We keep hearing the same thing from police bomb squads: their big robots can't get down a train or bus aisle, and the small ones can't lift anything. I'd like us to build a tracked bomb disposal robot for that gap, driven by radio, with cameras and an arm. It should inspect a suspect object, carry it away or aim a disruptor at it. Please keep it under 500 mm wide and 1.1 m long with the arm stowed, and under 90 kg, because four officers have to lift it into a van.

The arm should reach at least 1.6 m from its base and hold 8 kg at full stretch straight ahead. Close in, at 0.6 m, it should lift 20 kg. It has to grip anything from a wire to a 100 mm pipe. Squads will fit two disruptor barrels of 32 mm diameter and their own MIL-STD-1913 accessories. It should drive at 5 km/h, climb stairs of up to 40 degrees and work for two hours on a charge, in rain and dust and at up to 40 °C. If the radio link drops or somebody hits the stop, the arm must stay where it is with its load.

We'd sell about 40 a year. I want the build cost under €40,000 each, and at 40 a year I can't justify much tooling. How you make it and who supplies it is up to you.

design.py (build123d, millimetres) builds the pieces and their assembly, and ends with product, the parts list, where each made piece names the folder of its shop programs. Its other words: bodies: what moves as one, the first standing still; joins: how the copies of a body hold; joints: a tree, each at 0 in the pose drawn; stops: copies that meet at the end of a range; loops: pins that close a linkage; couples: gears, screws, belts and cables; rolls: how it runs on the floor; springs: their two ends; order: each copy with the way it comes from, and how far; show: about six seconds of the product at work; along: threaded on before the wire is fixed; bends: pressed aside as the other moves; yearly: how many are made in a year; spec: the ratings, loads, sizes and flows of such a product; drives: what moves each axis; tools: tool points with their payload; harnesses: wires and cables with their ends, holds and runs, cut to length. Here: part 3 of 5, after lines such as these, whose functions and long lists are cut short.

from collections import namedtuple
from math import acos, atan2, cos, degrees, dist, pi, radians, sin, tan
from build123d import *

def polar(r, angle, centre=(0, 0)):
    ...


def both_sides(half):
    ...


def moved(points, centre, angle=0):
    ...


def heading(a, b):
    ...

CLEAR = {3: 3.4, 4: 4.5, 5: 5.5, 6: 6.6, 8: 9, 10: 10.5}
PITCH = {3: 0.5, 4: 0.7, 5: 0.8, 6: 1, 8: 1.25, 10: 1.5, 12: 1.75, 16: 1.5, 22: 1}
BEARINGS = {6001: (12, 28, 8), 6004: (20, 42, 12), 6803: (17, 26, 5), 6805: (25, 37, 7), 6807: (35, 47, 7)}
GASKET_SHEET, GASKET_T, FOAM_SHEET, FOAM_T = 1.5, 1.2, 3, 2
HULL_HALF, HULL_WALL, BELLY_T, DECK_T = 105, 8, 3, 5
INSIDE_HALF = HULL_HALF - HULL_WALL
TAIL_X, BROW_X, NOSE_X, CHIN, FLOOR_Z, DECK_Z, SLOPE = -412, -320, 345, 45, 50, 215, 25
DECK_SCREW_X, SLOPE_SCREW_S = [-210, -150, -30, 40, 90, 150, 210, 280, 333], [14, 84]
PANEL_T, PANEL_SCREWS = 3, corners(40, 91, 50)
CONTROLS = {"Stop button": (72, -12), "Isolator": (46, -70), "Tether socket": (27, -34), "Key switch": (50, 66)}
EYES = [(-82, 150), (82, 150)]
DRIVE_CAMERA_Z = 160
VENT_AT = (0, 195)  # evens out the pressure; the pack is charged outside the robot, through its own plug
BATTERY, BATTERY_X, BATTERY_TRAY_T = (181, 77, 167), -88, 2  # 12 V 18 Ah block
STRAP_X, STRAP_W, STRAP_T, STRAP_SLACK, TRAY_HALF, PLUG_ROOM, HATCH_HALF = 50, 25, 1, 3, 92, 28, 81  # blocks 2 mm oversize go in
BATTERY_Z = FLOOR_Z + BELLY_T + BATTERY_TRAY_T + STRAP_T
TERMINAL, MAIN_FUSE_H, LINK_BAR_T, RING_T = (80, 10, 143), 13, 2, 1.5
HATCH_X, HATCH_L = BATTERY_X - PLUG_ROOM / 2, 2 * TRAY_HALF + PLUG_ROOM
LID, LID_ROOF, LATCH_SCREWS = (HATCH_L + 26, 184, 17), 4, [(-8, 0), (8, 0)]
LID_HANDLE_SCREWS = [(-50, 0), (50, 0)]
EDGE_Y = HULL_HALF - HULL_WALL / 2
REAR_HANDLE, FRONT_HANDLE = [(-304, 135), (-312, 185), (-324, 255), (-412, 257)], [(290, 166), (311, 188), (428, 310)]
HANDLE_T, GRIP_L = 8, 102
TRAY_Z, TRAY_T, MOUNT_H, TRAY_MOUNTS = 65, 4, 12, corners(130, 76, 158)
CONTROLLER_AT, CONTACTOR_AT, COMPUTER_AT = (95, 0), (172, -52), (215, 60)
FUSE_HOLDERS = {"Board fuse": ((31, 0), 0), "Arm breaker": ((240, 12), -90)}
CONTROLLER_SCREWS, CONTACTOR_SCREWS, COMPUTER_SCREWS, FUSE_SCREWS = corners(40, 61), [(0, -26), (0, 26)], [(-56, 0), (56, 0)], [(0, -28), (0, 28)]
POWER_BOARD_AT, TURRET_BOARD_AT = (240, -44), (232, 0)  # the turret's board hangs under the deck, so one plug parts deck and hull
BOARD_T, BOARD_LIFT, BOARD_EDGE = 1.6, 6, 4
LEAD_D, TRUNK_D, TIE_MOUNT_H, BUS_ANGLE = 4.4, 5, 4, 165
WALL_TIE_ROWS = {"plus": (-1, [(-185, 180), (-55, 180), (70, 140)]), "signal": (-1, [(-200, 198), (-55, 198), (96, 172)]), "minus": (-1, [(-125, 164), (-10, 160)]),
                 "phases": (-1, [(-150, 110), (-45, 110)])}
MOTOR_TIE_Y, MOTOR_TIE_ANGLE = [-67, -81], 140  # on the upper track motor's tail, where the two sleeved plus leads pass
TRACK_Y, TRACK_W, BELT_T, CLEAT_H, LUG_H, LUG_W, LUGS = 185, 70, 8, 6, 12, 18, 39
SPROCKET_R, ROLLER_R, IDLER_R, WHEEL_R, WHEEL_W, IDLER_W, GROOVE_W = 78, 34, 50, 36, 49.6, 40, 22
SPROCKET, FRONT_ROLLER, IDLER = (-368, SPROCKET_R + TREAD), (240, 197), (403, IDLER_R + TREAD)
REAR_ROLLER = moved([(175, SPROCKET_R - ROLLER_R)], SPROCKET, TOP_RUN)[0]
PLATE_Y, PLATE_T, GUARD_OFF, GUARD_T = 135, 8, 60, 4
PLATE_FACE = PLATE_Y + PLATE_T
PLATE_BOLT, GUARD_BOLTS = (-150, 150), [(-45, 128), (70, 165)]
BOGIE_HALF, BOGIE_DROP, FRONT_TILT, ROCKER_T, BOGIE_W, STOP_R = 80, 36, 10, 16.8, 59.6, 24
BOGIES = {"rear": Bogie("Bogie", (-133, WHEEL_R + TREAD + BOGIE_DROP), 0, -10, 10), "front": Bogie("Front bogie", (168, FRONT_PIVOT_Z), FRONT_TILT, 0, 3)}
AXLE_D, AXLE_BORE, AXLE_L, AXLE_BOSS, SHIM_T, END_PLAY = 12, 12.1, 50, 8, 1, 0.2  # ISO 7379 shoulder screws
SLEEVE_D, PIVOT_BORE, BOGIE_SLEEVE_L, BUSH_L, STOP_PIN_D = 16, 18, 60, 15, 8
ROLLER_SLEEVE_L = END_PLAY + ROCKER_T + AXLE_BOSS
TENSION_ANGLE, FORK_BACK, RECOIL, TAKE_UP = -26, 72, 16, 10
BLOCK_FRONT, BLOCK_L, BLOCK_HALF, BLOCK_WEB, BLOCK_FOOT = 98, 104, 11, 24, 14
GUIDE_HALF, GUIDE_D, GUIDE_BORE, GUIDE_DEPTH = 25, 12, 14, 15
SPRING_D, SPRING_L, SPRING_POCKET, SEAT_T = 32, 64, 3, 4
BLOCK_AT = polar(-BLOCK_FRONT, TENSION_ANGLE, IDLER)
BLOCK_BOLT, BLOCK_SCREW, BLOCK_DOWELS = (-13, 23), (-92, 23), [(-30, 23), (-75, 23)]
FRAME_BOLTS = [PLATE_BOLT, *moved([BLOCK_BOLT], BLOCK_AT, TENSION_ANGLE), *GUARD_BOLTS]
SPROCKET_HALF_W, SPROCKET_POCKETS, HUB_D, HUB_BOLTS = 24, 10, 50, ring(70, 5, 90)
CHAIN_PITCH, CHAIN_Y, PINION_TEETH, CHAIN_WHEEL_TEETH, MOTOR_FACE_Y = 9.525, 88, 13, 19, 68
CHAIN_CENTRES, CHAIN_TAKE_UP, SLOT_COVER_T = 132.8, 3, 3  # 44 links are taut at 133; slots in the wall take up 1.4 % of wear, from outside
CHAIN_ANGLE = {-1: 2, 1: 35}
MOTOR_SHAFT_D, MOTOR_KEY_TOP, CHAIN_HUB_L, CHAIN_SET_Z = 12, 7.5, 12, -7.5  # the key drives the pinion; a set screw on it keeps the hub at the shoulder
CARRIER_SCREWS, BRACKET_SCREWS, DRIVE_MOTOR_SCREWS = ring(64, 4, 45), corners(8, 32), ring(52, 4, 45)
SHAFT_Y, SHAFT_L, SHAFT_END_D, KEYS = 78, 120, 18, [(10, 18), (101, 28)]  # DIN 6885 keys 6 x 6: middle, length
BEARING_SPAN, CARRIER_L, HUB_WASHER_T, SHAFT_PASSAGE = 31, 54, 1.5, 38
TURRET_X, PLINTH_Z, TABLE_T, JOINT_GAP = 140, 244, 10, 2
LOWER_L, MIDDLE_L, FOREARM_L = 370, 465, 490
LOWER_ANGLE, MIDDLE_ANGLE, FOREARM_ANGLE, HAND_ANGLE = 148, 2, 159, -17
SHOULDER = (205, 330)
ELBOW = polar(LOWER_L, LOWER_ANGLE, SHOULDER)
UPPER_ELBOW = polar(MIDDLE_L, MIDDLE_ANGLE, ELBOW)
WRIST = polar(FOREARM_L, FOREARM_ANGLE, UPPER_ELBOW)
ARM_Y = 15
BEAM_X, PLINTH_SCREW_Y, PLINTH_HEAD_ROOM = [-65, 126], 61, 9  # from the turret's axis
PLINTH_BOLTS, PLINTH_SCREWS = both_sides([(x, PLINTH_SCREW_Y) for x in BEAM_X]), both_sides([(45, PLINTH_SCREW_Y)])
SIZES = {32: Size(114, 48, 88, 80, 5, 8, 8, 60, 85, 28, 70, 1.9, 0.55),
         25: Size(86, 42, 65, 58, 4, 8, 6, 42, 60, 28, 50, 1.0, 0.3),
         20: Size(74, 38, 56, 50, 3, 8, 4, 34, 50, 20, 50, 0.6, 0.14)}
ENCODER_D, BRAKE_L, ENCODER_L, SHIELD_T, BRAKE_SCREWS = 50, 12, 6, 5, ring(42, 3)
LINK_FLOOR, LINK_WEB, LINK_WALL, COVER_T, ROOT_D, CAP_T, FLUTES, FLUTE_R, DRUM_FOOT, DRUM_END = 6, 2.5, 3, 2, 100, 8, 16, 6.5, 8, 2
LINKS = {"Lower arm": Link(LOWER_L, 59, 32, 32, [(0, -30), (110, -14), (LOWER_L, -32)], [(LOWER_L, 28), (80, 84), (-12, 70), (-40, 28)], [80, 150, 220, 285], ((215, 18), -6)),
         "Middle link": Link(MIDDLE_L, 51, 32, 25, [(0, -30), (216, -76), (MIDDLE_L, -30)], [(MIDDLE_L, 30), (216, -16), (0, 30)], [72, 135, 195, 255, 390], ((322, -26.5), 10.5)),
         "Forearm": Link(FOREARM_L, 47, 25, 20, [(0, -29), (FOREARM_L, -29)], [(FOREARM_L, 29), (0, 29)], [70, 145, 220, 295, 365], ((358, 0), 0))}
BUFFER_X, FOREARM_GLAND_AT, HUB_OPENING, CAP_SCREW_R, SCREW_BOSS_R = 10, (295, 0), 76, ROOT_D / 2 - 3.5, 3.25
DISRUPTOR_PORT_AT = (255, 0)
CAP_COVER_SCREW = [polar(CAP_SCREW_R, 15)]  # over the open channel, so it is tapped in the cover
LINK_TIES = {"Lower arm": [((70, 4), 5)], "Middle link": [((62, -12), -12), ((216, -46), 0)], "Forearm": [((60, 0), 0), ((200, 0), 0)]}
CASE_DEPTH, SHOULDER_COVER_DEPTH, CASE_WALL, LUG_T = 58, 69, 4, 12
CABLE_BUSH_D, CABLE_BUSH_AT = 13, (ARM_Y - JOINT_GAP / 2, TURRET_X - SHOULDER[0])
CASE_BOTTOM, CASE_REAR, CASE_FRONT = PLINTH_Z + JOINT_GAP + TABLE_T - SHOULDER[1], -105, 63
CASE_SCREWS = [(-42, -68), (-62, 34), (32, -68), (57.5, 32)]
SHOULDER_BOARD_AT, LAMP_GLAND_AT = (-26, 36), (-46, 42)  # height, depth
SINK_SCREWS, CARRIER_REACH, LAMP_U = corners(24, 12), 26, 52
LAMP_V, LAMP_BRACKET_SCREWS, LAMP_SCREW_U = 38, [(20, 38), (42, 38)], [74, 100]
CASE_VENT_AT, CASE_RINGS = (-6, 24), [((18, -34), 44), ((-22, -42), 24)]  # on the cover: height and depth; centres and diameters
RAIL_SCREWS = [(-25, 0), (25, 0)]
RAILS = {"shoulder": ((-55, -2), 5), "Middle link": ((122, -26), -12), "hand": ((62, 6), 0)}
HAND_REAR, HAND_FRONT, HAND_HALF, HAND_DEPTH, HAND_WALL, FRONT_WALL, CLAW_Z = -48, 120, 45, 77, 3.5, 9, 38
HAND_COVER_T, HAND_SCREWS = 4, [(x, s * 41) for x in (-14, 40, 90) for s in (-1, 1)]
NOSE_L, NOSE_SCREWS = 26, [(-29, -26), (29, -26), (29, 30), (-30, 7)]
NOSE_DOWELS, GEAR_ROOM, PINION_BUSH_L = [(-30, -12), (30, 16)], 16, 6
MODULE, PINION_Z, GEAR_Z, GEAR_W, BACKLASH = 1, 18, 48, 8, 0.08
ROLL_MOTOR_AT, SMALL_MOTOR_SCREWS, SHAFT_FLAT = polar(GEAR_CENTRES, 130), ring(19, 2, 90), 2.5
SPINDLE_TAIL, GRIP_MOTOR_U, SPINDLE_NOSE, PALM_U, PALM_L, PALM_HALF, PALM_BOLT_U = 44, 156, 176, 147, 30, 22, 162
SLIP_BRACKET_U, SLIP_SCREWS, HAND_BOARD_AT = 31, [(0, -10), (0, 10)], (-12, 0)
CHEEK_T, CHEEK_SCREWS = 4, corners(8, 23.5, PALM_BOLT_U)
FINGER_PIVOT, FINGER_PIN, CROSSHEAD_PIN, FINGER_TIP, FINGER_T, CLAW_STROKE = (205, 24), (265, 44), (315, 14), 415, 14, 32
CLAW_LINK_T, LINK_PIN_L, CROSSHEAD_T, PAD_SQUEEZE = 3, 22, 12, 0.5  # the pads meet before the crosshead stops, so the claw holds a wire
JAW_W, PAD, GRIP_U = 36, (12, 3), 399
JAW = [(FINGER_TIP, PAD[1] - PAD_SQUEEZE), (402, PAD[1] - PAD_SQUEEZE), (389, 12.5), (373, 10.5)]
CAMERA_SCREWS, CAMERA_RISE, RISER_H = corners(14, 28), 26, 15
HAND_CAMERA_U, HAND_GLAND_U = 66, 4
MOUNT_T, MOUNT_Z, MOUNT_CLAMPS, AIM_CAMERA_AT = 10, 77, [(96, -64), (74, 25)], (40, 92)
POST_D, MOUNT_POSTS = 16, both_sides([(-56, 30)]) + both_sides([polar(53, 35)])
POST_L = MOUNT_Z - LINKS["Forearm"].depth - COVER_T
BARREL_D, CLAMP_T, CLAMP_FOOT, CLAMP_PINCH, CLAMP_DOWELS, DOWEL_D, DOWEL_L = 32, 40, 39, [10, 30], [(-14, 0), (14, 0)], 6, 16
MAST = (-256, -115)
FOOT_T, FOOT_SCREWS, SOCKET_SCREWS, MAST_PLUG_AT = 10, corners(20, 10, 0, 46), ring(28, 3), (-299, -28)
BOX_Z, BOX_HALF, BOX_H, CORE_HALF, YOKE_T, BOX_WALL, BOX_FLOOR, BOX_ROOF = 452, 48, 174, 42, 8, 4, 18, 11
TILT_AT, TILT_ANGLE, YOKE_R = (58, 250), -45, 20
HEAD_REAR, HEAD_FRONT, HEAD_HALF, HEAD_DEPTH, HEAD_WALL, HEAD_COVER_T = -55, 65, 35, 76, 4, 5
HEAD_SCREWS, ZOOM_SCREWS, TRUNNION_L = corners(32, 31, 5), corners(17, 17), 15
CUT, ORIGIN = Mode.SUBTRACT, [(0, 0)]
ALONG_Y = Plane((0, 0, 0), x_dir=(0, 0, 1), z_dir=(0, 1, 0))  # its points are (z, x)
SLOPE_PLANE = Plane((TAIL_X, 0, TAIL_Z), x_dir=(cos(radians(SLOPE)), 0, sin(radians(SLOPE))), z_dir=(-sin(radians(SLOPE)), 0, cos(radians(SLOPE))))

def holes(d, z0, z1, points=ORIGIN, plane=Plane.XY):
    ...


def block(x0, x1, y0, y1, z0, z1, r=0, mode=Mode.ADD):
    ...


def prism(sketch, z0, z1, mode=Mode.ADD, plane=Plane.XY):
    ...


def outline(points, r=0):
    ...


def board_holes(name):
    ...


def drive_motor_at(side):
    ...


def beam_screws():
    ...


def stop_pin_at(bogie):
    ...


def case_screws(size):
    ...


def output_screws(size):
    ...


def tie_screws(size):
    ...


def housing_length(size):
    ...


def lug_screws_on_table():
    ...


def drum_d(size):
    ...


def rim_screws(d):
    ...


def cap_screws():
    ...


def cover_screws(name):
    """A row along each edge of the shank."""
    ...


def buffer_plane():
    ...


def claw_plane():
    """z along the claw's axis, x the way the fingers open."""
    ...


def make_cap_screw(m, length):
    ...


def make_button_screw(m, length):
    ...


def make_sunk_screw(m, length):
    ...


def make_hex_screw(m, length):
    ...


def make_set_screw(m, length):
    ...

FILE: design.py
def make_rail():  # MIL-STD-1913
    with BuildPart() as rail:
        prism(outline([(y, z) for z, y in both_sides([(0, 7.85), (3, 7.85), (5.75, 10.6), (6.3, 10.6), (9, 7.9)])]), -45, 45, plane=Plane.YZ)
        for x in range(-35, 36, 10):
            block(x - 2.65, x + 2.65, -11, 11, 6, 9, mode=CUT)
        holes(CLEAR[4], 0, 9, RAIL_SCREWS)
        holes(7.5, 4, 9, RAIL_SCREWS)
    return rail.part


# Where each copy stands, what it moves with, and when it goes in

PLACES, BODIES, JOINS, JOINTS, COUPLES, DRIVES, STOPS, SPRINGS, LOOPS, SCREWS, TIES = {}, {"hull": []}, [], [], [], [], [], [], [], {}, {}
WORLD, FLIP = Location(), Rot(180, 0, 0)
UP, DOWN, AHEAD, BACK = (0, 0, 1), (0, 0, -1), (1, 0, 0), (-1, 0, 0)
SIDES = {-1: "right", 1: "left"}
WASHERS = {"Sealing washer M4": 1, "Sealing washer M5": 1, "Washer M5": 1, "Thick washer M8": 4, "Washer M10": 2}
# Stowed, the hand lies beside the mast's head, so turret, arm and pan have their whole ranges only once the arm is unfolded.
# Every axis has an absolute encoder. The computer keeps the arm off mast, antennas, handles and floor, weighs the load by the joints' currents,
# and stops a move that would bring the centre of mass within 30 mm of the idlers or of a track's outer edge.
UPRIGHT = {"turret": -5, "shoulder": 90 - LOWER_ANGLE, "elbow": LOWER_ANGLE - MIDDLE_ANGLE, "upper elbow": MIDDLE_ANGLE - FOREARM_ANGLE}
SCREW_KINDS = {"Cap": ("ISO4762", make_cap_screw), "Button": ("ISO7380", make_button_screw), "Sunk": ("ISO10642", make_sunk_screw),
               "Set": ("ISO4026", make_set_screw), "Hex": ("ISO4017", make_hex_screw)}


def frame(origin, x, z):
    return Plane(origin, x_dir=x, z_dir=z).location


def sideways(xz, y, side, angle=0):
    """z along +y or -y, x pitched up by the angle."""
    return frame((xz[0], y, xz[1]), (cos(radians(angle)), 0, sin(radians(angle))), (0, side, 0))


def plate_place(side, y, t):
    return sideways((0, 0), -y if side < 0 else y + t, -1)


def spot(place, x=0, y=0, z=0):
    return [round(v, 3) for v in (place * Pos(x, y, z)).position]


def way(place, local=UP):
    return [round(v, 6) for v in (place * Pos(*local)).position - place.position]


def put(name, place, body="hull"):
    PLACES.setdefault(name, []).append(place)
    BODIES.setdefault(body, []).append(f"{name}-{len(PLACES[name])}")
    return BODIES[body][-1]


def hinge(name, on, moves, place, axis=UP, **more):
    JOINTS.append({"name": name, "type": "hinge", "on": on, "moves": moves, "at": spot(place), "axis": way(place, axis), **more})


def unfolded(joint):
    pose = {"turret": UPRIGHT["turret"], "shoulder": -30} if joint == "elbow" else UPRIGHT
    return {other: angle for other, angle in pose.items() if other != joint}


def drive(joint, by, rated, peak, speed, brake=True):
    DRIVES.append({"joint": joint, "by": by, "rated": rated, "peak": peak, "speed": speed, "brake": brake})


class Bench:
    """One sub-assembly: its steps in order. Directions are those of the place that is given."""

    def __init__(self, name, body="hull"):
        self.name, self.body, self.steps = name, body, []

    def step(self, copies, place=WORLD, come=UP, travel=60, **more):
        move = more or ({"from": way(place, come), "travel": travel} if self.steps else {})
        self.steps.append({"put": copies, **move})
        return copies

    def fit(self, name, place, come=UP, travel=60, body=None, join=None, **more):
        copy = self.step([put(name, place, body or self.body)], place, come, travel, **more)[0]
        if join:
            JOINS.append([copy, *join])
        return copy

    def many(self, name, places, come=UP, travel=30, body=None):
        return self.step([put(name, p, body or self.body) for p in places], places[0], come, travel)

    def unit(self, parts, place, come=UP, travel=60, **more):
        return self.step([put(name, place, body) for name, body in parts], place, come, travel, **more)

    def bearing(self, number, place, inner, outer, come=UP, travel=60):
        return self.unit([(f"Bearing {number} inner", inner), (f"Bearing {number} outer", outer)], place, come, travel)

    def screws(self, kind, m, length, place, points=ORIGIN, z=0, under=False, body=None, washer=None):
        name, seats = f"{kind} screw M{m}x{length}", [place * Pos(x, y, z) * (FLIP if under else WORLD) for x, y in points]
        SCREWS[name] = (kind, m, length)
        if washer:
            self.many(washer, seats, UP, 10, body)
        return self.many(name, [p * Pos(0, 0, WASHERS.get(washer, 0)) for p in seats], UP, length + 1, body)

    def add(self, other, place, come=UP, travel=150, **more):
        self.steps.append({"group": other.name, "steps": other.steps})
        self.step(["@" + other.name], place, come, travel, **more)

    def wheel(self, name, place, body, first):
        """A wheel with its two bearings and the sleeve between them."""
        width = BEARINGS[6001][2]
        copy = self.fit(name, place, body=body)
        self.fit("Idler sleeve", place * Pos(0, 0, first + width))
        for z, come in ((first, DOWN), (first + IDLER_W - width, UP)):
            JOINS.append([self.bearing(6001, place * Pos(0, 0, z), self.body, body, come)[1], copy, "press"])
        return copy

    def board(self, name, place):
        self.many("Board spacer", [place * Pos(x, y) for x, y in board_holes(name)])
        copy = self.fit(name, place * Pos(0, 0, BOARD_LIFT))
        self.screws("Cap", 3, 12, place, board_holes(name), BOARD_LIFT + BOARD_T)
        return copy

    def tie_mount(self, row, place, on):
        TIES.setdefault(row, []).append(self.fit("Tie mount", place, travel=10, join=(on, "glue")))

    def panel_unit(self, name, place, wall, thread=22):
        self.fit(name, place, travel=45)
        self.fit(f"Panel nut M{thread}", place * Pos(0, 0, -wall) * FLIP, travel=32 if thread == 22 else 14)


def press(rings, shaft, housing):
    JOINS.extend([[rings[0], shaft, "press"], [rings[1], housing, "press"]])


PLINTH = Pos(TURRET_X, 0, PLINTH_Z) * FLIP
TABLE = Pos(TURRET_X, 0, PLINTH_Z + JOINT_GAP)
NEAR_Y, FAR_Y = ARM_Y - JOINT_GAP / 2, ARM_Y + JOINT_GAP / 2
CASE = sideways(SHOULDER, NEAR_Y, -1)
ARM = {"Lower arm": sideways(SHOULDER, FAR_Y, 1, LOWER_ANGLE), "Middle link": sideways(ELBOW, NEAR_Y, -1, MIDDLE_ANGLE), "Forearm": sideways(UPPER_ELBOW, FAR_Y, 1, FOREARM_ANGLE)}
HAND = sideways(WRIST, NEAR_Y, -1, HAND_ANGLE)
CLAW = HAND * claw_plane().location
PANEL = SLOPE_PLANE.offset(GASKET_T + DECK_T).location
TRAY = Pos(0, 0, TRAY_Z + TRAY_T)
BOX = Pos(*MAST, BOX_Z)
CORE = sideways((MAST[0], BOX_Z), MAST[1], -1)
TILT = (MAST[0] + TILT_AT[0], BOX_Z + TILT_AT[1])
HEAD = sideways(TILT, MAST[1] - CORE_HALF + 1, 1, TILT_ANGLE)
TO_FRONT, TO_REAR = Plane.YZ.location, Plane.YZ.location * FLIP


def make_board_tray():
    with BuildPart() as tray:
        block(18, 298, -86, 86, 0, TRAY_T, 10)
        for (x, y), dx, dy in ((CONTROLLER_AT, 34, 48), (COMPUTER_AT, 42, 13), (POWER_BOARD_AT, 28, 20)):
            block(x - dx, x + dx, y - dy, y + dy, 0, TRAY_T, 8, CUT)
        holes(CLEAR[4], 0, TRAY_T, TRAY_MOUNTS + [p for holder in FUSE_HOLDERS.values() for p in moved(FUSE_SCREWS, *holder)])
        holes(4, 0, TRAY_T, moved(CONTROLLER_SCREWS, CONTROLLER_AT) + moved(CONTACTOR_SCREWS, CONTACTOR_AT) + moved(COMPUTER_SCREWS, COMPUTER_AT))
        holes(3, 0, TRAY_T, moved(board_holes("Power board"), POWER_BOARD_AT))
    return tray.part


def build_hull(main):
    belly = main.fit("Belly", WORLD)
    for side, name in SIDES.items():  # TIG fillets from inside
        main.fit(f"Hull wall {name}", plate_place(side, INSIDE_HALF, HULL_WALL), (0, 0, -side), join=(belly, "weld"))
    main.fit("Battery tray", Pos(BATTERY_X, 0, FLOOR_Z + BELLY_T), travel=170, join=(belly, "weld"))
    eyes = [frame((TAIL_X, y, z), UP, BACK) for y, z in EYES]
    main.many("Towing eye", eyes)
    main.many("Sealing washer M6", [p * Pos(0, 0, -BELLY_T) * FLIP for p in eyes], travel=15)
    main.many("Nut M6", [p * Pos(0, 0, -BELLY_T - 2) * FLIP for p in eyes], travel=15)
    main.fit("Vent", sideways(VENT_AT, HULL_HALF, 1))
    for side, name in SIDES.items():
        inserts = main.many("Thread insert", [sideways(p, side * INSIDE_HALF, side) for p in FRAME_BOLTS], DOWN, 15)
        JOINS.extend([insert, f"Hull wall {name}-1", "press"] for insert in inserts)
    main.panel_unit("Drive camera", Pos(NOSE_X, 0, DRIVE_CAMERA_Z) * TO_FRONT, BELLY_T)


def build_drive_shaft(main, side):
    name, body = SIDES[side], f"{SIDES[side]} sprocket"
    at = lambda y: sideways(SPROCKET, side * y, side)
    spindle, carrier = Bench(f"{name} drive shaft", body), Bench(f"{name} carrier")
    shaft = spindle.fit("Drive shaft", at(SHAFT_Y))
    housing = carrier.fit("Bearing carrier", at(HULL_HALF))
    press(spindle.bearing(6004, at(HULL_HALF), body, "hull", DOWN), shaft, housing)
    press(spindle.bearing(6004, at(HULL_HALF + BEARING_SPAN), body, "hull", UP, 80), shaft, housing)
    carrier.fit("Shaft seal", at(HULL_HALF + CARRIER_L - 9), DOWN, join=(housing, "press"))
    carrier.add(spindle, at(0), DOWN)
    main.add(carrier, at(0))
    main.screws("Cap", 5, 16, at(HULL_HALF), CARRIER_SCREWS, 8)
    main.fit("Hub washer", at(TRACK_Y - SPROCKET_HALF_W - HUB_WASHER_T), body=body)
    for z, length in KEYS:
        main.fit(f"Key 6x{length}", at(SHAFT_Y) * Pos(SHAFT_END_D / 2 - 3.5, 0, z), AHEAD, 10, body)
    wheel = main.fit("Chain wheel", at(CHAIN_Y), DOWN, 25, body)
    main.fit("End washer", at(SHAFT_Y - 1) * FLIP, UP, 10, body)
    main.screws("Cap", 6, 16, at(SHAFT_Y - 1) * FLIP, z=2, body=body)
    hinge(f"{name} track", "hull", body, sideways(SPROCKET, side * TRACK_Y, 1))
    return wheel


def drive_motor_place(side):
    return sideways(drive_motor_at(side), side * MOTOR_FACE_Y, side, CHAIN_ANGLE[side])


def build_track_drive(main, side, wheel):
    name, place, rotor = SIDES[side], drive_motor_place(side), f"{SIDES[side]} motor shaft"
    bench = Bench(f"{name} gearmotor")
    motor = bench.unit([("Track gearmotor", "hull"), ("Track gearmotor shaft", rotor)], place)
    bench.fit("Motor bracket", place)
    bench.screws("Cap", 5, 16, place, DRIVE_MOTOR_SCREWS, 6)
    teeth = place * Pos(0, 0, CHAIN_Y - MOTOR_FACE_Y)
    pinion = bench.fit("Chain pinion", teeth, body=rotor)
    bench.screws("Set", 4, 6, teeth * TO_FRONT, [(0, CHAIN_SET_Z)], MOTOR_KEY_TOP + 6, body=rotor)
    main.add(bench, WORLD, travel=170)
    main.many("Slot cover", [place * Pos(0, y, HULL_HALF - MOTOR_FACE_Y) for _, y in BRACKET_SCREWS[:2]])
    main.screws("Cap", 5, 25, place, BRACKET_SCREWS, HULL_HALF - MOTOR_FACE_Y + SLOT_COVER_T, washer="Sealing washer M5")
    chain = main.fit("Chain", sideways(SPROCKET, side * CHAIN_Y, side, CHAIN_ANGLE[side]), in_place="wound")  # and closed with its clip link
    hinge(f"{name} motor", "hull", rotor, place, (0, 0, side))
    COUPLES.append({"follows": f"{name} motor", "drive": f"{name} track", "between": [pinion, wheel], "belt": chain})
    # 1.19 N m x 17 x 19 / 13 x 0.9; 6 km/h on the level, 5 at rated torque. A 45 degree stair asks 25 N m, a turn on the spot 26.
    drive(f"{name} track", motor, 26, 65, 1170)


def fit_wheel(bench, name, seat_place, on, body, screw):
    """A wheel on a shoulder screw, whose head clamps the inner rings against the seat."""
    wheel = Bench(f"{body} set", on)
    copy = wheel.wheel(name, seat_place * Pos(0, 0, END_PLAY - AXLE_BOSS), body, AXLE_BOSS + SHIM_T - END_PLAY)
    bench.fit("Shim", seat_place, body=on)
    bench.add(wheel, seat_place)
    bench.fit("Shim", seat_place * Pos(0, 0, SHIM_T + IDLER_W), body=on)
    bench.fit(screw, seat_place * Pos(0, 0, AXLE_L - AXLE_BOSS), travel=90, body=on)
    return copy

def build_bogie(gear, side, end, plate):
    bogie, body, runners = BOGIES[end], f"{SIDES[side]} {end} bogie", {}
    pivot, place = sideways(bogie.pivot, side * PLATE_FACE, side), sideways(bogie.pivot, side * (PLATE_FACE + END_PLAY), side, bogie.tilt)
    pin = gear.fit("Stop pin", sideways(stop_pin_at(bogie), side * PLATE_Y, side), join=(plate, "press"))
    bench = Bench(f"{body} set", body)
    rocker = bench.fit(bogie.piece, place * Rot(0, 0, 90 + 90 * side))
    for z, come in ((0, DOWN), (BOGIE_W - BUSH_L, UP)):
        bench.fit("Pivot bush", place * Pos(0, 0, z), come, join=(rocker, "press"))
    gear.fit("Bogie sleeve", pivot)
    gear.add(bench, place)
    gear.screws("Button", 10, 80, pivot, z=BOGIE_SLEEVE_L, washer="Washer M10")
    gear.fit("Nut M10", pivot * Pos(0, 0, -PLATE_T) * FLIP, travel=15)
    hinge(body, "hull", body, place, (0, 0, -side), range=[bogie.low, bogie.high], holds_by="load")
    STOPS.extend({"joint": body, "at": limit, "between": [rocker, pin]} for limit in (bogie.low, bogie.high))
    for k, x in enumerate((-BOGIE_HALF, BOGIE_HALF), 1):
        wheel, axle = f"{SIDES[side]} {end} wheel {k}", place * Pos(x, side * BOGIE_DROP, ROCKER_T + AXLE_BOSS)
        copy = fit_wheel(gear, "Road wheel", axle, body, wheel, "Shoulder screw 12x50")
        if x * bogie.tilt <= 0:  # the leading wheel meets the track only on an obstacle
            runners[wheel] = copy
        hinge(wheel, body, wheel, axle, (0, 0, side))
    return runners


def build_tensioner(gear, side, plate):
    name, place, foot = SIDES[side], sideways(IDLER, side * TRACK_Y, side, TENSION_ANGLE), sideways(BLOCK_AT, side * PLATE_FACE, side, TENSION_ANGLE)
    behind = lambda distance, z=0: place * Pos(-distance, 0, z) * TO_REAR
    fork_body, idler_body, rods, tail = f"{name} fork", f"{name} idler", (-GUIDE_HALF, GUIDE_HALF), BLOCK_FRONT + BLOCK_L
    wheel, guide, tensioner = Bench(f"{name} idler wheel", fork_body), Bench(f"{name} guide"), Bench(f"{name} tensioner", fork_body)
    idler = wheel.wheel("Idler", place * Pos(0, 0, -IDLER_W / 2), idler_body, 0)
    fork = tensioner.fit("Idler fork", place)
    JOINS.extend([rod, fork, "press"] for rod in tensioner.many("Guide rod", [behind(FORK_BACK - GUIDE_DEPTH, z) for z in rods]))
    tensioner.add(wheel, place, AHEAD)
    tensioner.many("Shim", [face * Pos(0, 0, IDLER_W / 2) for face in (place, place * FLIP)], AHEAD, 70)
    tensioner.fit("Shoulder screw 12x50", place * Pos(0, 0, AXLE_L - IDLER_W / 2 - SHIM_T), travel=70)
    pocket = behind(FORK_BACK - SPRING_POCKET)
    SPRINGS.append({"copy": tensioner.fit("Die spring", pocket, travel=150), "from": ["hull", spot(pocket, z=SPRING_L)], "to": [fork_body, spot(pocket)]})
    pilot = tensioner.fit("Spring seat", pocket * Pos(0, 0, SPRING_L), travel=135, body="hull")
    housing = guide.fit(f"Tension block {name}", foot)
    for distance, come in ((BLOCK_FRONT, DOWN), (tail - BUSH_L, UP)):
        JOINS.extend([bush, housing, "press"] for bush in guide.many("Guide bush", [behind(distance, z) for z in rods], come))
    tensioner.add(guide, place, BACK)
    stop = tensioner.fit("End washer", behind(tail + TAKE_UP, rods[0]))
    tensioner.screws("Cap", 6, 16, behind(tail + TAKE_UP, rods[0]), z=2)
    tensioner.fit("Nut M8", behind(tail), body="hull")  # locks the jack screw
    tensioner.screws("Hex", 8, 80, pocket, z=SPRING_L + SEAT_T + 80, body="hull")
    JOINS.extend([pin, plate, "press"] for pin in gear.many("Stop pin", [foot * Pos(x, -side * y, -PLATE_T) for x, y in BLOCK_DOWELS]))
    gear.add(tensioner, place)
    gear.screws("Cap", 8, 20, foot, [(BLOCK_SCREW[0], -side * BLOCK_SCREW[1])], -PLATE_T, under=True)
    JOINTS.append({"name": f"{name} tension", "type": "slide", "on": "hull", "moves": fork_body, "at": spot(place, -FORK_BACK), "axis": way(place, AHEAD), "range": [-RECOIL, TAKE_UP]})
    STOPS.append({"joint": f"{name} tension", "at": -RECOIL, "between": [fork, pilot]})
    STOPS.append({"joint": f"{name} tension", "at": TAKE_UP, "between": [stop, housing]})
    hinge(idler_body, fork_body, idler_body, place, (0, 0, side))
    return {idler_body: idler}


def build_running_gear(main, side):
    name, track = SIDES[side], f"Track-{1 + (side > 0)}"
    at = lambda xz, y: sideways(xz, side * y, side)
    mirrored = lambda points: [(x, -side * z) for x, z in points]
    gear, runners = Bench(f"{name} running gear"), {}
    plate = gear.fit("Side plate", plate_place(side, PLATE_Y, PLATE_T))
    for end in BOGIES:
        runners |= build_bogie(gear, side, end, plate)
    runners |= build_tensioner(gear, side, plate)
    for end, centre in (("rear", REAR_ROLLER), ("front", FRONT_ROLLER)):
        body = f"{name} {end} roller"
        gear.fit("Roller sleeve", at(centre, PLATE_FACE))
        runners[body] = fit_wheel(gear, "Top roller", at(centre, PLATE_FACE + ROLLER_SLEEVE_L), "hull", body, "Shoulder screw 12x70")
        gear.fit("Washer M10", at(centre, PLATE_Y) * FLIP, travel=15)
        gear.fit("Nut M10", at(centre, PLATE_Y - WASHERS["Washer M10"]) * FLIP, travel=15)
        hinge(body, "hull", body, at(centre, TRACK_Y), (0, 0, side))

    face = at((0, 0), PLATE_FACE)
    main.many("Plate spacer", [at(p, HULL_HALF) for p in FRAME_BOLTS])
    main.add(gear, face)
    main.screws("Cap", 8, 50, face, mirrored(FRAME_BOLTS[:1]), washer="Thick washer M8")
    main.screws("Cap", 8, 60, face, mirrored(FRAME_BOLTS[1:2]), BLOCK_FOOT)
    main.many("Guard spacer", [at(p, PLATE_FACE) for p in GUARD_BOLTS], travel=80)
    main.fit("Side guard", plate_place(side, PLATE_FACE + GUARD_OFF, GUARD_T), (0, 0, -side))
    main.screws("Cap", 8, 110, face, mirrored(GUARD_BOLTS), GUARD_OFF + GUARD_T)

    sprocket, place = Bench(f"{name} drive sprocket", f"{name} sprocket"), at(SPROCKET, TRACK_Y)
    sprocket.fit("Sprocket hub", place)
    halves = [sprocket.fit("Sprocket half", place, DOWN), sprocket.fit("Sprocket half", place * Rot(0, 180, 0))]
    sprocket.screws("Cap", 5, 60, place, HUB_BOLTS, SPROCKET_HALF_W + 5)
    for piece, z in (("Washer M5", 0), ("Nut M5", WASHERS["Washer M5"])):
        sprocket.many(piece, [place * Pos(x, y, -SPROCKET_HALF_W - z) * FLIP for x, y in HUB_BOLTS])
    main.add(sprocket, place)
    main.fit("End washer", place * Pos(0, 0, 14), body=sprocket.body)
    main.screws("Cap", 6, 16, place, z=16, body=sprocket.body)
    place = sideways((0, 0), side * TRACK_Y, -1)
    # Track and cords are one endless moulding. With the jack screw backed off it is laid round idler and rollers, and wound onto the sprocket by turning that.
    main.fit("Track cords", place, in_place="wound", join=(track, "overmould"))
    main.fit("Track", place, in_place="wound")
    COUPLES.extend({"follows": body, "drive": f"{name} track", "between": [copy, halves[k % 2]], "belt": track} for k, (body, copy) in enumerate(runners.items()))


def build_electrics(main):
    tray = Bench("board tray")
    tray.fit("Board tray", Pos(0, 0, TRAY_Z))
    for name, centre, points in (("Track controller", CONTROLLER_AT, CONTROLLER_SCREWS), ("Contactor", CONTACTOR_AT, CONTACTOR_SCREWS), ("Computer", COMPUTER_AT, COMPUTER_SCREWS)):
        tray.fit(name, TRAY * Pos(*centre))
        tray.screws("Button", 4, 8, TRAY * Pos(*centre), points, 4)
    for name, (centre, angle) in FUSE_HOLDERS.items():
        place = TRAY * Pos(*centre) * Rot(0, 0, angle)
        tray.fit(name, place)
        tray.screws("Button", 4, 8, place, FUSE_SCREWS, -TRAY_T, under=True)
    tray.board("Power board", TRAY * Pos(*POWER_BOARD_AT))
    tray.many("Rubber mount", [Pos(x, y, TRAY_Z - MOUNT_H) for x, y in TRAY_MOUNTS], DOWN)
    tray.screws("Button", 4, 8, TRAY, TRAY_MOUNTS)
    main.add(tray, WORLD, travel=170)
    main.screws("Button", 4, 8, WORLD, TRAY_MOUNTS, FLOOR_Z, under=True, washer="Sealing washer M4")
    for side, name in SIDES.items():
        main.fit("Battery cushion", sideways((BATTERY_X, BATTERY_Z + 25), side * INSIDE_HALF, -side), travel=30, join=(f"Hull wall {name}-1", "glue"))
    for row, (side, centres) in WALL_TIE_ROWS.items():
        for centre in centres:
            main.tie_mount(row, sideways(centre, side * INSIDE_HALF, -side), f"Hull wall {SIDES[side]}-1")
    for y in MOTOR_TIE_Y:
        main.tie_mount("motor", sideways(drive_motor_at(1), y, -1, MOTOR_TIE_ANGLE) * Pos(33, 0) * TO_FRONT, "Track gearmotor-2")
    main.many("Deck beam", [Pos(TURRET_X + x, 0, DECK_Z - DECK_T) for x in BEAM_X])
    for side in SIDES:
        main.screws("Cap", 5, 20, sideways((0, 0), side * HULL_HALF, side), [(x, -side * z) for x, z in beam_screws()], washer="Sealing washer M5")


def build_pack(main):
    pack, place = Bench("battery pack"), Pos(BATTERY_X, 0, BATTERY_Z)
    first = pack.fit("Battery", place)
    pack.fit("Battery", place * Rot(0, 0, 180), (0, -1, 0))
    for end in (-1, 1):
        pack.fit("Battery strap", place * Pos(end * STRAP_X, 0), (end, 0, 0), join=(first, "glue"))
    front = place * Pos(TERMINAL[0], 0, TERMINAL[2])
    pack.fit("Battery link", front)
    pack.many("Nut M5", [front * Pos(0, side * TERMINAL[1], LINK_BAR_T) for side in SIDES])
    pack.fit("Main fuse", place * Pos(-TERMINAL[0], -TERMINAL[1], TERMINAL[2]))
    pack.fit("Nut M5", place * Pos(-TERMINAL[0], TERMINAL[1], TERMINAL[2] + RING_T))
    main.add(pack, WORLD, travel=170)


def build_cartridge(bench, joint, size, seat_place, next_place, moves, limits, rating):
    """A joint's drive, built aside and screwed to the floor of the link on the bench."""
    s, fixed, rotor, length = SIZES[size], bench.body, f"{joint} rotor", housing_length(size)
    place = seat_place * Pos(0, 0, -JOINT_GAP)
    at = lambda z: place * Pos(0, 0, s.length + z)
    unit, spindle = Bench(f"{joint} cartridge", fixed), Bench(f"{joint} rotor set", rotor)
    housing = unit.fit(f"Motor housing {size}", at(0))
    stator = unit.fit(f"Stator {size}", at(7), join=(housing, "glue"))
    shaft = spindle.fit(f"Rotor shaft {size}", at(0))
    magnets = spindle.fit(f"Rotor {size}", at(9), join=(shaft, "glue"))
    front, rear = spindle.bearing(6803, at(1), rotor, fixed, DOWN), spindle.bearing(6803, at(length - 2), rotor, fixed)
    unit.add(spindle, place)
    press(front, shaft, housing)
    press(rear, shaft, unit.fit(f"End shield {size}", at(length)))
    # The wave generator is pressed on while the shaft's far end stands on the anvil; the gear then slides over it, and what is glued comes last.
    wave = unit.fit(f"Wave generator {size}", at(-18), DOWN, body=rotor)
    _, output = unit.step([put(f"Reducer case {size}", place, fixed), put(f"Flexspline {size}", next_place * FLIP, moves)], place, DOWN)
    unit.screws("Cap", 3, {28: 50, 20: 40}[s.stack], at(length), tie_screws(size), SHIELD_T)
    _, disc = unit.unit([(f"Brake {size}", fixed), (f"Brake disc {size}", rotor)], at(length + SHIELD_T))
    top = at(length + SHIELD_T + BRAKE_L)
    encoder, track = unit.unit([("Encoder", fixed), ("Encoder motor ring", rotor)], top)
    unit.screws("Cap", 3, 25, top, BRAKE_SCREWS, ENCODER_L)
    tube = unit.fit(f"Cable tube {size}", place, travel=120, body=moves, join=(output, "glue"))
    unit.fit("Encoder output ring", top * Pos(0, 0, 3.5), body=moves, join=(tube, "glue"))
    unit.tie_mount(joint, top * Rot(0, 0, BUS_ANGLE) * Pos(22.5, 0, ENCODER_L), encoder)
    JOINS.extend([[wave, shaft, "press"], [disc, shaft, "glue"], [track, shaft, "glue"]])
    bench.add(unit, place)
    bench.screws("Sunk", s.case_m, 16, seat_place, case_screws(size), under=True)
    axis = Pos(*spot(place)) * (WORLD if joint == "turret" else Rot(90, 0, 0))
    hinge(joint, fixed, moves, axis, range=limits, after=unfolded(joint))
    hinge(rotor, fixed, rotor, axis)
    COUPLES.append({"follows": rotor, "drive": joint, "ratio": -160, "between": [wave, output], "unit": True})
    drive(joint, [stator, magnets], *rating)


def build_deck(main):
    deck, plinth, panel, foot, lid = Bench("deck"), Bench("turret drive"), Bench("switch panel"), Bench("mast foot"), Bench("battery lid")
    deck.fit("Deck", WORLD)
    plinth.fit("Plinth", PLINTH)
    build_cartridge(plinth, "turret", 32, PLINTH * Rot(0, 0, 180), TABLE, "turret", [-180, 180], (270, 480, 15))
    deck.add(plinth, WORLD)
    deck.screws("Cap", 6, 20, Pos(TURRET_X, 0), PLINTH_SCREWS, DECK_Z - DECK_T, under=True)
    deck.board("Joint board", Pos(*TURRET_BOARD_AT, DECK_Z - DECK_T) * Rot(0, 0, 90) * FLIP)
    deck.panel_unit("Mast socket M12", Pos(*MAST_PLUG_AT, DECK_Z), DECK_T, 16)
    main.fit("Deck gasket", WORLD)
    main.add(deck, WORLD)
    main.screws("Cap", 6, 40, Pos(TURRET_X, 0), PLINTH_BOLTS, PLINTH_Z - PLINTH_HEAD_ROOM)
    main.screws("Button", 4, 16, WORLD, [(x, s * EDGE_Y) for x in DECK_SCREW_X for s in SIDES], DECK_Z)
    main.screws("Button", 4, 16, PANEL, [(x, s * EDGE_Y) for x in SLOPE_SCREW_S for s in SIDES])
    place = PANEL * Pos(0, 0, GASKET_T)
    panel.fit("Switch panel", place)
    for name, centre in CONTROLS.items():
        panel.panel_unit(name, place * Pos(*centre, PANEL_T), PANEL_T)
    main.fit("Panel gasket", PANEL)
    main.add(panel, place, travel=50)
    main.screws("Button", 4, 10, place, PANEL_SCREWS, PANEL_T)

    build_pack(main)
    place, over_pack = Pos(HATCH_X, 0, DECK_Z), Pos(BATTERY_X, 0, DECK_Z)
    cover = lid.fit("Battery lid", place)
    lid.fit("Lid handle", place * Pos(0, 0, LID[2]))
    lid.screws("Sunk", 5, 12, place, LID_HANDLE_SCREWS, LID[2] - LID_ROOF, under=True)
    lid.fit("Battery pad", over_pack * Pos(0, 0, LID[2] - LID_ROOF), DOWN, join=(cover, "glue"))
    main.fit("Lid gasket", place, join=("Deck-1", "glue"))
    main.add(lid, WORLD)
    for turn in (0, 180):
        clamp = over_pack * Rot(0, 0, turn) * Pos(0, EDGE_Y)
        main.fit("Lid clamp", clamp)
        main.screws("Cap", 4, 40, clamp, LATCH_SCREWS, LID[2] + 6)

    place = Pos(*MAST, DECK_Z)
    foot.fit("Mast foot", place)
    foot.fit("Mast socket", place * Pos(0, 0, FOOT_T))
    foot.screws("Sunk", 5, 20, place, SOCKET_SCREWS, under=True)
    main.add(foot, WORLD)
    main.screws("Cap", 5, 16, place, FOOT_SCREWS, FOOT_T)


def build_handles(main):
    for side, name in SIDES.items():
        for end, path in (("Rear", REAR_HANDLE), ("Front", FRONT_HANDLE)):
            handle, outer = Bench(f"{name} {end.lower()} handle"), sideways((0, 0), side * (HULL_HALF + HANDLE_T), side)
            points = [(x, -side * z) for x, z in path]
            handle.fit(f"{end} handle arm", plate_place(side, HULL_HALF, HANDLE_T))
            handle.fit("Grip", outer * Pos(*points[-1]))
            handle.screws("Cap", 8, 25, outer, points[-1:], -HANDLE_T, under=True)
            main.add(handle, outer, travel=20)
            main.screws("Cap", 6, 16, outer, points[:2])
    main.fit("Cross bar", sideways(REAR_HANDLE[2], 0, -1), (0, 1, 0))
    for side in SIDES:
        main.screws("Cap", 8, 25, sideways(REAR_HANDLE[2], side * (HULL_HALF + HANDLE_T), side))


def fit_rail(bench, place, where):
    centre, angle = RAILS[where]
    place = place * Pos(*centre) * Rot(0, 0, angle)
    bench.fit("Accessory rail", place)
    bench.screws("Cap", 4, 12 if where in LINKS else 8, place, RAIL_SCREWS, 4)
    if where in LINKS:  # a link's cover is too thin for M4 threads
        bench.many("Nut M4", [place * Pos(x, y, -COVER_T) * FLIP for x, y in RAIL_SCREWS])


def build_turret(main):
    main.body = "turret"
    main.fit("Turntable", TABLE)
    main.screws("Sunk", 8, 20, TABLE, output_screws(32), TABLE_T)
    case, carrier = Bench("shoulder case", "turret"), Bench("shoulder board", "turret")
    shell = case.fit("Shoulder case", CASE)
    case.fit("Cable bush", CASE * ALONG_Y.location * Pos(*CABLE_BUSH_AT, CASE_BOTTOM), travel=20, join=(shell, "press"))
    case.tie_mount("Shoulder case", CASE * Pos(-63, CASE_BOTTOM + CASE_WALL, 46) * ALONG_Y.location, shell)
    build_cartridge(case, "shoulder", 32, CASE, ARM["Lower arm"], "lower arm", [-LOWER_ANGLE, 180 - LOWER_ANGLE], (270, 480, 12))
    main.add(case, WORLD)
    main.screws("Cap", 6, 20, TABLE, lug_screws_on_table(), TABLE_T + LUG_T)
    main.fit("Gland", CASE * Pos(CASE_FRONT, *LAMP_GLAND_AT) * TO_FRONT)
    wall = CASE * Pos(CASE_REAR, *SHOULDER_BOARD_AT)
    carrier.fit("Board carrier", wall * TO_FRONT * Pos(0, 0, CASE_WALL))
    carrier.board("Joint board", wall * TO_FRONT * Pos(0, CARRIER_REACH, CASE_WALL + 8))
    main.add(carrier, CASE)
    main.fit("Heat sink", wall * TO_REAR)
    main.screws("Cap", 3, 16, wall * TO_REAR, SINK_SCREWS, 5)


def close_turret(main):
    main.body, lamp = "turret", Bench("turret camera", "turret")
    main.fit("Shoulder gasket", CASE * Pos(0, 0, CASE_DEPTH), travel=70)
    main.fit("Shoulder cover", CASE * Pos(0, 0, CASE_DEPTH), travel=70)
    main.screws("Cap", 4, 40, CASE, CASE_SCREWS, CASE_DEPTH + 32)
    main.fit("Vent", CASE * Pos(CASE_REAR, CASE_VENT_AT[0], CASE_DEPTH + CASE_VENT_AT[1]) * TO_REAR, travel=20)
    face = CASE * Pos(0, 0, CASE_DEPTH + SHOULDER_COVER_DEPTH)
    fit_rail(main, face, "shoulder")
    lamp.fit("Lamp bracket", face)
    lamp.fit("Turret camera", face * Pos(LAMP_U, LAMP_V, 46) * TO_FRONT, (0, 1, 0))
    lamp.screws("Cap", 5, 20, face, [(u, LAMP_V) for u in LAMP_SCREW_U], under=True)
    main.add(lamp, face)
    main.screws("Cap", 5, 16, face, LAMP_BRACKET_SCREWS, 10)


def build_link(main, name, joint, next_place, moves, limits, rating):
    link, place = LINKS[name], ARM[name]
    main.body, head = name.lower(), place * Pos(link.length, 0)
    bench = Bench(f"{name.lower()} set", main.body)
    channel = bench.fit(name, place)
    for centre, angle in LINK_TIES[name]:
        bench.tie_mount(name, place * Pos(*centre, LINK_WEB) * Rot(0, 0, angle), channel)
    build_cartridge(bench, joint, link.head, head, next_place, moves, limits, rating)
    bench.board("Joint board", place * Pos(*link.board[0], LINK_FLOOR) * Rot(0, 0, link.board[1]))
    if name == "Lower arm":
        bench.fit("Arm buffer", place * buffer_plane().location)
    main.add(bench, place, travel=20)
    m = SIZES[link.root].out_m
    main.screws("Cap", m, 20, place, output_screws(link.root), LINK_FLOOR)


def close_link(main, name, joint):
    link, cover = LINKS[name], Bench(f"{name.lower()} cover set", name.lower())
    main.body, head, rim = name.lower(), ARM[name] * Pos(link.length, 0) * Rot(0, 0, link.board[1]), ARM[name] * Pos(0, 0, link.depth)
    cover.fit(f"{name} cover", rim)
    if name == "Forearm":
        cover.panel_unit("Gland", rim * Pos(*FOREARM_GLAND_AT, COVER_T), COVER_T, 8)
        cover.panel_unit("Disruptor interface", rim * Pos(*DISRUPTOR_PORT_AT, COVER_T), COVER_T, 16)
    if name in RAILS:
        fit_rail(cover, rim * Pos(0, 0, COVER_T), name)
    main.add(cover, rim, travel=70)
    main.screws("Button", 3, 10, rim, cover_screws(name), COVER_T)
    main.fit(f"{joint.capitalize()} drum", head * Pos(0, 0, link.depth + COVER_T), travel=70)
    main.screws("Cap", 3, 16, head, rim_screws(drum_d(link.head)), link.depth + COVER_T + DRUM_FOOT)
    cap = rim * Pos(0, 0, COVER_T + GASKET_T)
    main.fit("Cap gasket", rim * Pos(0, 0, COVER_T), travel=10)
    main.fit("Hub cap", cap, travel=10)
    main.screws("Cap", 3, 12, cap, cap_screws(), 3)
    main.screws("Cap", 3, 8, cap, CAP_COVER_SCREW, 3)


def pinch_screws(bench, place, x, heights):
    bench.screws("Cap", 5, 25, place * ALONG_Y.location, [(z, x) for z in heights], 12, washer="Washer M5")


def build_mounts(main):
    main.body = "forearm"
    bench, place = Bench("tool mount", "forearm"), ARM["Forearm"] * Pos(FOREARM_L, 0, MOUNT_Z)
    plate = bench.fit("Mount plate", place)
    camera = place * Pos(*AIM_CAMERA_AT) * FLIP
    bench.fit("Bullet camera", camera)
    bench.screws("Cap", 3, 12, camera, CAMERA_SCREWS, 4)
    for k, (centre, face) in enumerate(zip(MOUNT_CLAMPS, (WORLD, Pos(0, 0, MOUNT_T) * FLIP)), 1):
        holder, foot = Bench(f"barrel clamp {k}", "forearm"), place * Pos(*centre) * face
        clamp = foot * frame((-CLAMP_T / 2, 0, -CLAMP_FOOT), UP, AHEAD)
        JOINS.extend([pin, plate, "press"] for pin in bench.many("Dowel", [foot * Pos(u, v, MOUNT_T - DOWEL_L) for u, v in CLAMP_DOWELS], DOWN))
        holder.fit("Barrel clamp", clamp)
        pinch_screws(holder, clamp, -29, CLAMP_PINCH)
        bench.add(holder, foot, DOWN)
        bench.fit("Star knob", foot * Pos(0, 0, MOUNT_T))
    main.many("Mount post", [place * Pos(u, v, -POST_L) for u, v in MOUNT_POSTS], travel=70)
    main.add(bench, place)
    main.screws("Cap", 6, 55, place, MOUNT_POSTS, MOUNT_T)


def meshed(centre):
    """A pinion's place round a gear that has a tooth on +x."""
    angle = heading((0, 0), centre)
    return Pos(*centre) * Rot(0, 0, angle + 180 / PINION_Z + angle * GEAR_Z / PINION_Z)


def fit_pinion(bench, place, body):
    pinion = bench.fit("Pinion", place, UP if body == "roll pinion" else DOWN, 30, body)
    bench.screws("Set", 3, 5, place * TO_FRONT, [(0, GEAR_W + 3)], 7.5, body=body)
    return pinion


def build_jaws(hand):
    flat = HAND * Pos(0, 0, CLAW_Z)
    jaws, halves = Bench("jaws", "crosshead"), {"upper": flat, "lower": flat * FLIP}
    crosshead = jaws.fit("Crosshead", CLAW * Pos(0, 0, CROSSHEAD_PIN[0]))
    JOINTS.append({"name": "claw", "type": "slide", "on": "palm", "moves": "crosshead", "at": spot(flat, CROSSHEAD_PIN[0]), "axis": way(flat, BACK), "range": [0, CLAW_STROKE],
                   "after": {"upper elbow": -30}})  # stowed, the claw lies shut over the middle link
    for which, place in halves.items():
        finger, link = Bench(f"{which} padded finger", f"{which} finger"), f"{which} claw link"
        blade = finger.fit("Finger", place)
        for a, b in ((JAW[0], JAW[1]), (JAW[1], JAW[2]), (JAW[3], JAW[2])):
            face = place * Pos(*polar(PAD[0] / 2, heading(a, b), a)) * Rot(0, 0, heading(min(a, b), max(a, b)))
            finger.fit("Finger pad", face * frame((0, 0, 0), AHEAD, (0, 1, 0)), DOWN, 10, join=(blade, "glue"))
        bar = place * Pos(*FINGER_PIN) * Rot(0, 0, heading(FINGER_PIN, CROSSHEAD_PIN))
        off = (FINGER_T + CLAW_LINK_T) / 2 + END_PLAY
        pins = [jaws.fit("Link pin", place * Pos(*CROSSHEAD_PIN, -LINK_PIN_L / 2), body=link)]
        first = jaws.fit("Claw link", bar * Pos(0, 0, -off), DOWN, body=link)
        pins.append(jaws.fit("Link pin", place * Pos(*FINGER_PIN, -LINK_PIN_L / 2), body=link))
        jaws.add(finger, place)
        second = jaws.fit("Claw link", bar * Pos(0, 0, off), body=link)
        JOINS.extend([pin, plate, "press"] for pin in pins for plate in (first, second))
        hinge(finger.body, "palm", finger.body, place * Pos(*FINGER_PIVOT))
        hinge(link, "crosshead", link, place * Pos(*CROSSHEAD_PIN))
        LOOPS.append({"between": [link, finger.body], "at": spot(place, *FINGER_PIN), "axis": way(place)})
    hand.add(jaws, CLAW)
    cheeks = []
    for place in halves.values():
        hand.many("Finger spacer", [place * Pos(u, v, FINGER_T / 2 + END_PLAY / 2) for u, v in both_sides([FINGER_PIVOT])], body="palm")
        cheeks.append(hand.fit("Cheek", place * Pos(0, 0, PALM_HALF), body="palm"))
        hand.screws("Button", 4, 12, place, CHEEK_SCREWS, PALM_HALF + CHEEK_T, body="palm")
    pins = hand.many("Finger pin", [flat * Pos(u, v, -27.5) for u, v in both_sides([FINGER_PIVOT])], travel=60, body="palm")
    JOINS.extend([pin, cheek, "press"] for pin in pins for cheek in cheeks)
    STOPS.extend({"joint": "claw", "at": end, "between": [crosshead, cheeks[0]]} for end in (0, CLAW_STROKE))
    return crosshead


def build_hand(main):
    main.body = "hand"
    hand, spindle = Bench("hand set", "hand"), Bench("roll spindle", "palm")
    along = lambda u: CLAW * Pos(0, 0, u)
    housing = hand.fit("Hand housing", HAND)
    hand.tie_mount("Hand housing", HAND * Pos(HAND_REAR + HAND_WALL, -8, 30) * TO_FRONT, housing)
    hand.fit("Slip ring bracket", along(SLIP_BRACKET_U), (0, 1, 0), 80)
    hand.screws("Sunk", 3, 12, HAND * Pos(SLIP_BRACKET_U, 0), SLIP_SCREWS, under=True)
    wall = along(HAND_FRONT - FRONT_WALL)
    hand.fit("Inner pinion bush", along(HAND_FRONT - PINION_BUSH_L) * Pos(*ROLL_MOTOR_AT), join=(housing, "press"))
    place = wall * Pos(*ROLL_MOTOR_AT) * Rot(0, 0, heading((0, 0), ROLL_MOTOR_AT))
    motor = hand.step([put("Roll gearmotor", place, "hand"), put("Roll gearmotor shaft", wall * meshed(ROLL_MOTOR_AT), "roll pinion")], path=[way(HAND, (-33, 0, 0)), way(HAND, (0, 0, 40))])
    hand.screws("Sunk", 3, 16, place, SMALL_MOTOR_SCREWS, FRONT_WALL)
    tube = spindle.fit("Roll spindle", CLAW)
    grip = spindle.unit([("Claw gearmotor", "palm"), ("Claw screw", "claw screw")], along(GRIP_MOTOR_U), DOWN, 300)
    spindle.screws("Cap", 3, 25, CLAW, SMALL_MOTOR_SCREWS, SPINDLE_NOSE)
    JOINS.append([spindle.unit([("Slip ring", "hand"), ("Slip ring rotor", "palm")], along(SPINDLE_TAIL), DOWN)[1], tube, "glue"])
    press(spindle.bearing(6807, along(HAND_FRONT - BEARINGS[6807][2]), "palm", "hand", DOWN, 110), tube, housing)
    hand.add(spindle, CLAW)
    pinion = fit_pinion(hand, along(HAND_FRONT + 1) * meshed(ROLL_MOTOR_AT), "roll pinion")
    front = hand.bearing(6807, along(HAND_FRONT + 16), "palm", "hand", UP, 200)
    hand.screws("Set", 3, 5, along(SLIP_BRACKET_U) * ALONG_Y.location, z=16)
    JOINS.extend([pin, housing, "press"] for pin in hand.many("Dowel", [wall * Pos(*p) for p in NOSE_DOWELS]))
    nose = Bench("hand nose set", "hand")
    cap = nose.fit("Hand nose", along(HAND_FRONT))
    nose.fit("Outer pinion bush", along(HAND_FRONT + GEAR_ROOM) * Pos(*ROLL_MOTOR_AT), DOWN, join=(cap, "press"))
    hand.add(nose, CLAW, travel=220)
    press(front, tube, cap)
    hand.screws("Cap", 4, 30, along(HAND_FRONT), NOSE_SCREWS, 21.5)
    hand.fit("Palm", CLAW, travel=200, body="palm")
    for turn in (0, 180):
        hand.screws("Cap", 5, 20, along(PALM_BOLT_U) * Rot(0, 0, turn) * TO_FRONT, z=30, body="palm")
    hinge("claw roll", "hand", "palm", along(HAND_FRONT), after={**UPRIGHT, "wrist": 90})
    hinge("roll pinion", "hand", "roll pinion", place)
    hinge("claw screw", "palm", "claw screw", along(GRIP_MOTOR_U))
    crosshead = build_jaws(hand)
    COUPLES.append({"follows": "roll pinion", "drive": "claw roll", "ratio": -GEAR_Z / PINION_Z, "between": [pinion, tube]})
    COUPLES.append({"follows": "claw screw", "drive": "claw", "ratio": 360 / PITCH[8], "between": [grip[1], crosshead]})
    drive("claw roll", motor, 10, 15, 60, False)
    drive("claw", grip, 2100, 2400, 3.2, False)  # the screw locks itself; 2100 N on the crosshead is 300 N at the pads
    main.add(hand, HAND, travel=20)
    main.screws("Cap", 4, 16, HAND, output_screws(20), LINK_FLOOR)


def close_hand(main):
    main.body, cover, rim = "hand", Bench("hand cover", "hand"), HAND * Pos(0, 0, HAND_DEPTH + GASKET_T)
    top = lambda u, z: HAND * frame((u, HAND_HALF, z), AHEAD, (0, 1, 0))
    main.fit("Gland", top(HAND_GLAND_U, 24))
    main.fit("Camera riser", top(HAND_CAMERA_U, CLAW_Z))
    main.fit("Bullet camera", top(HAND_CAMERA_U, CLAW_Z) * Pos(0, 0, RISER_H))
    main.screws("Cap", 3, 25, top(HAND_CAMERA_U, CLAW_Z), CAMERA_SCREWS, RISER_H + 4)
    cover.fit("Hand cover", rim)
    cover.board("Twin board", rim * Pos(*HAND_BOARD_AT) * Rot(0, 0, 90) * FLIP)
    fit_rail(cover, rim * Pos(0, 0, HAND_COVER_T), "hand")
    main.fit("Hand gasket", HAND * Pos(0, 0, HAND_DEPTH), travel=30)
    main.add(cover, HAND, travel=30)
    main.screws("Button", 3, 12, rim, HAND_SCREWS, HAND_COVER_T)


def build_camera_head():
    head, face = Bench("camera head set", "camera head"), HEAD * Pos(0, 0, HEAD_WALL) * FLIP
    head.fit("Camera head", HEAD)
    lens = HEAD * Pos(HEAD_FRONT - HEAD_WALL, 0, (HEAD_DEPTH + HEAD_WALL) / 2) * TO_FRONT
    head.fit("Zoom camera", lens, path=[way(HEAD, (-6, 0, 0)), way(HEAD, (0, 0, 70))])
    head.fit("Lamp bezel", lens * Pos(0, 0, HEAD_WALL))
    head.screws("Cap", 3, 25, lens, ZOOM_SCREWS, HEAD_WALL + 14)
    motor = head.step([put("Tilt gearmotor", face, "camera head"), put("Tilt gearmotor shaft", face * Rot(0, 0, -TILT_ANGLE), "radio box")], HEAD, travel=100)
    head.screws("Sunk", 3, 10, HEAD, SMALL_MOTOR_SCREWS, under=True)
    head.fit("Head cover", HEAD * Pos(0, 0, HEAD_DEPTH))
    head.screws("Sunk", 3, 12, HEAD, HEAD_SCREWS, HEAD_DEPTH + HEAD_COVER_T)
    head.fit("Mast gland", HEAD * Pos(0, 0, HEAD_DEPTH + TRUNNION_L))
    hinge("tilt", "radio box", "camera head", face, range=[-20, 160])
    drive("tilt", motor, 1, 2, 45, False)
    return head
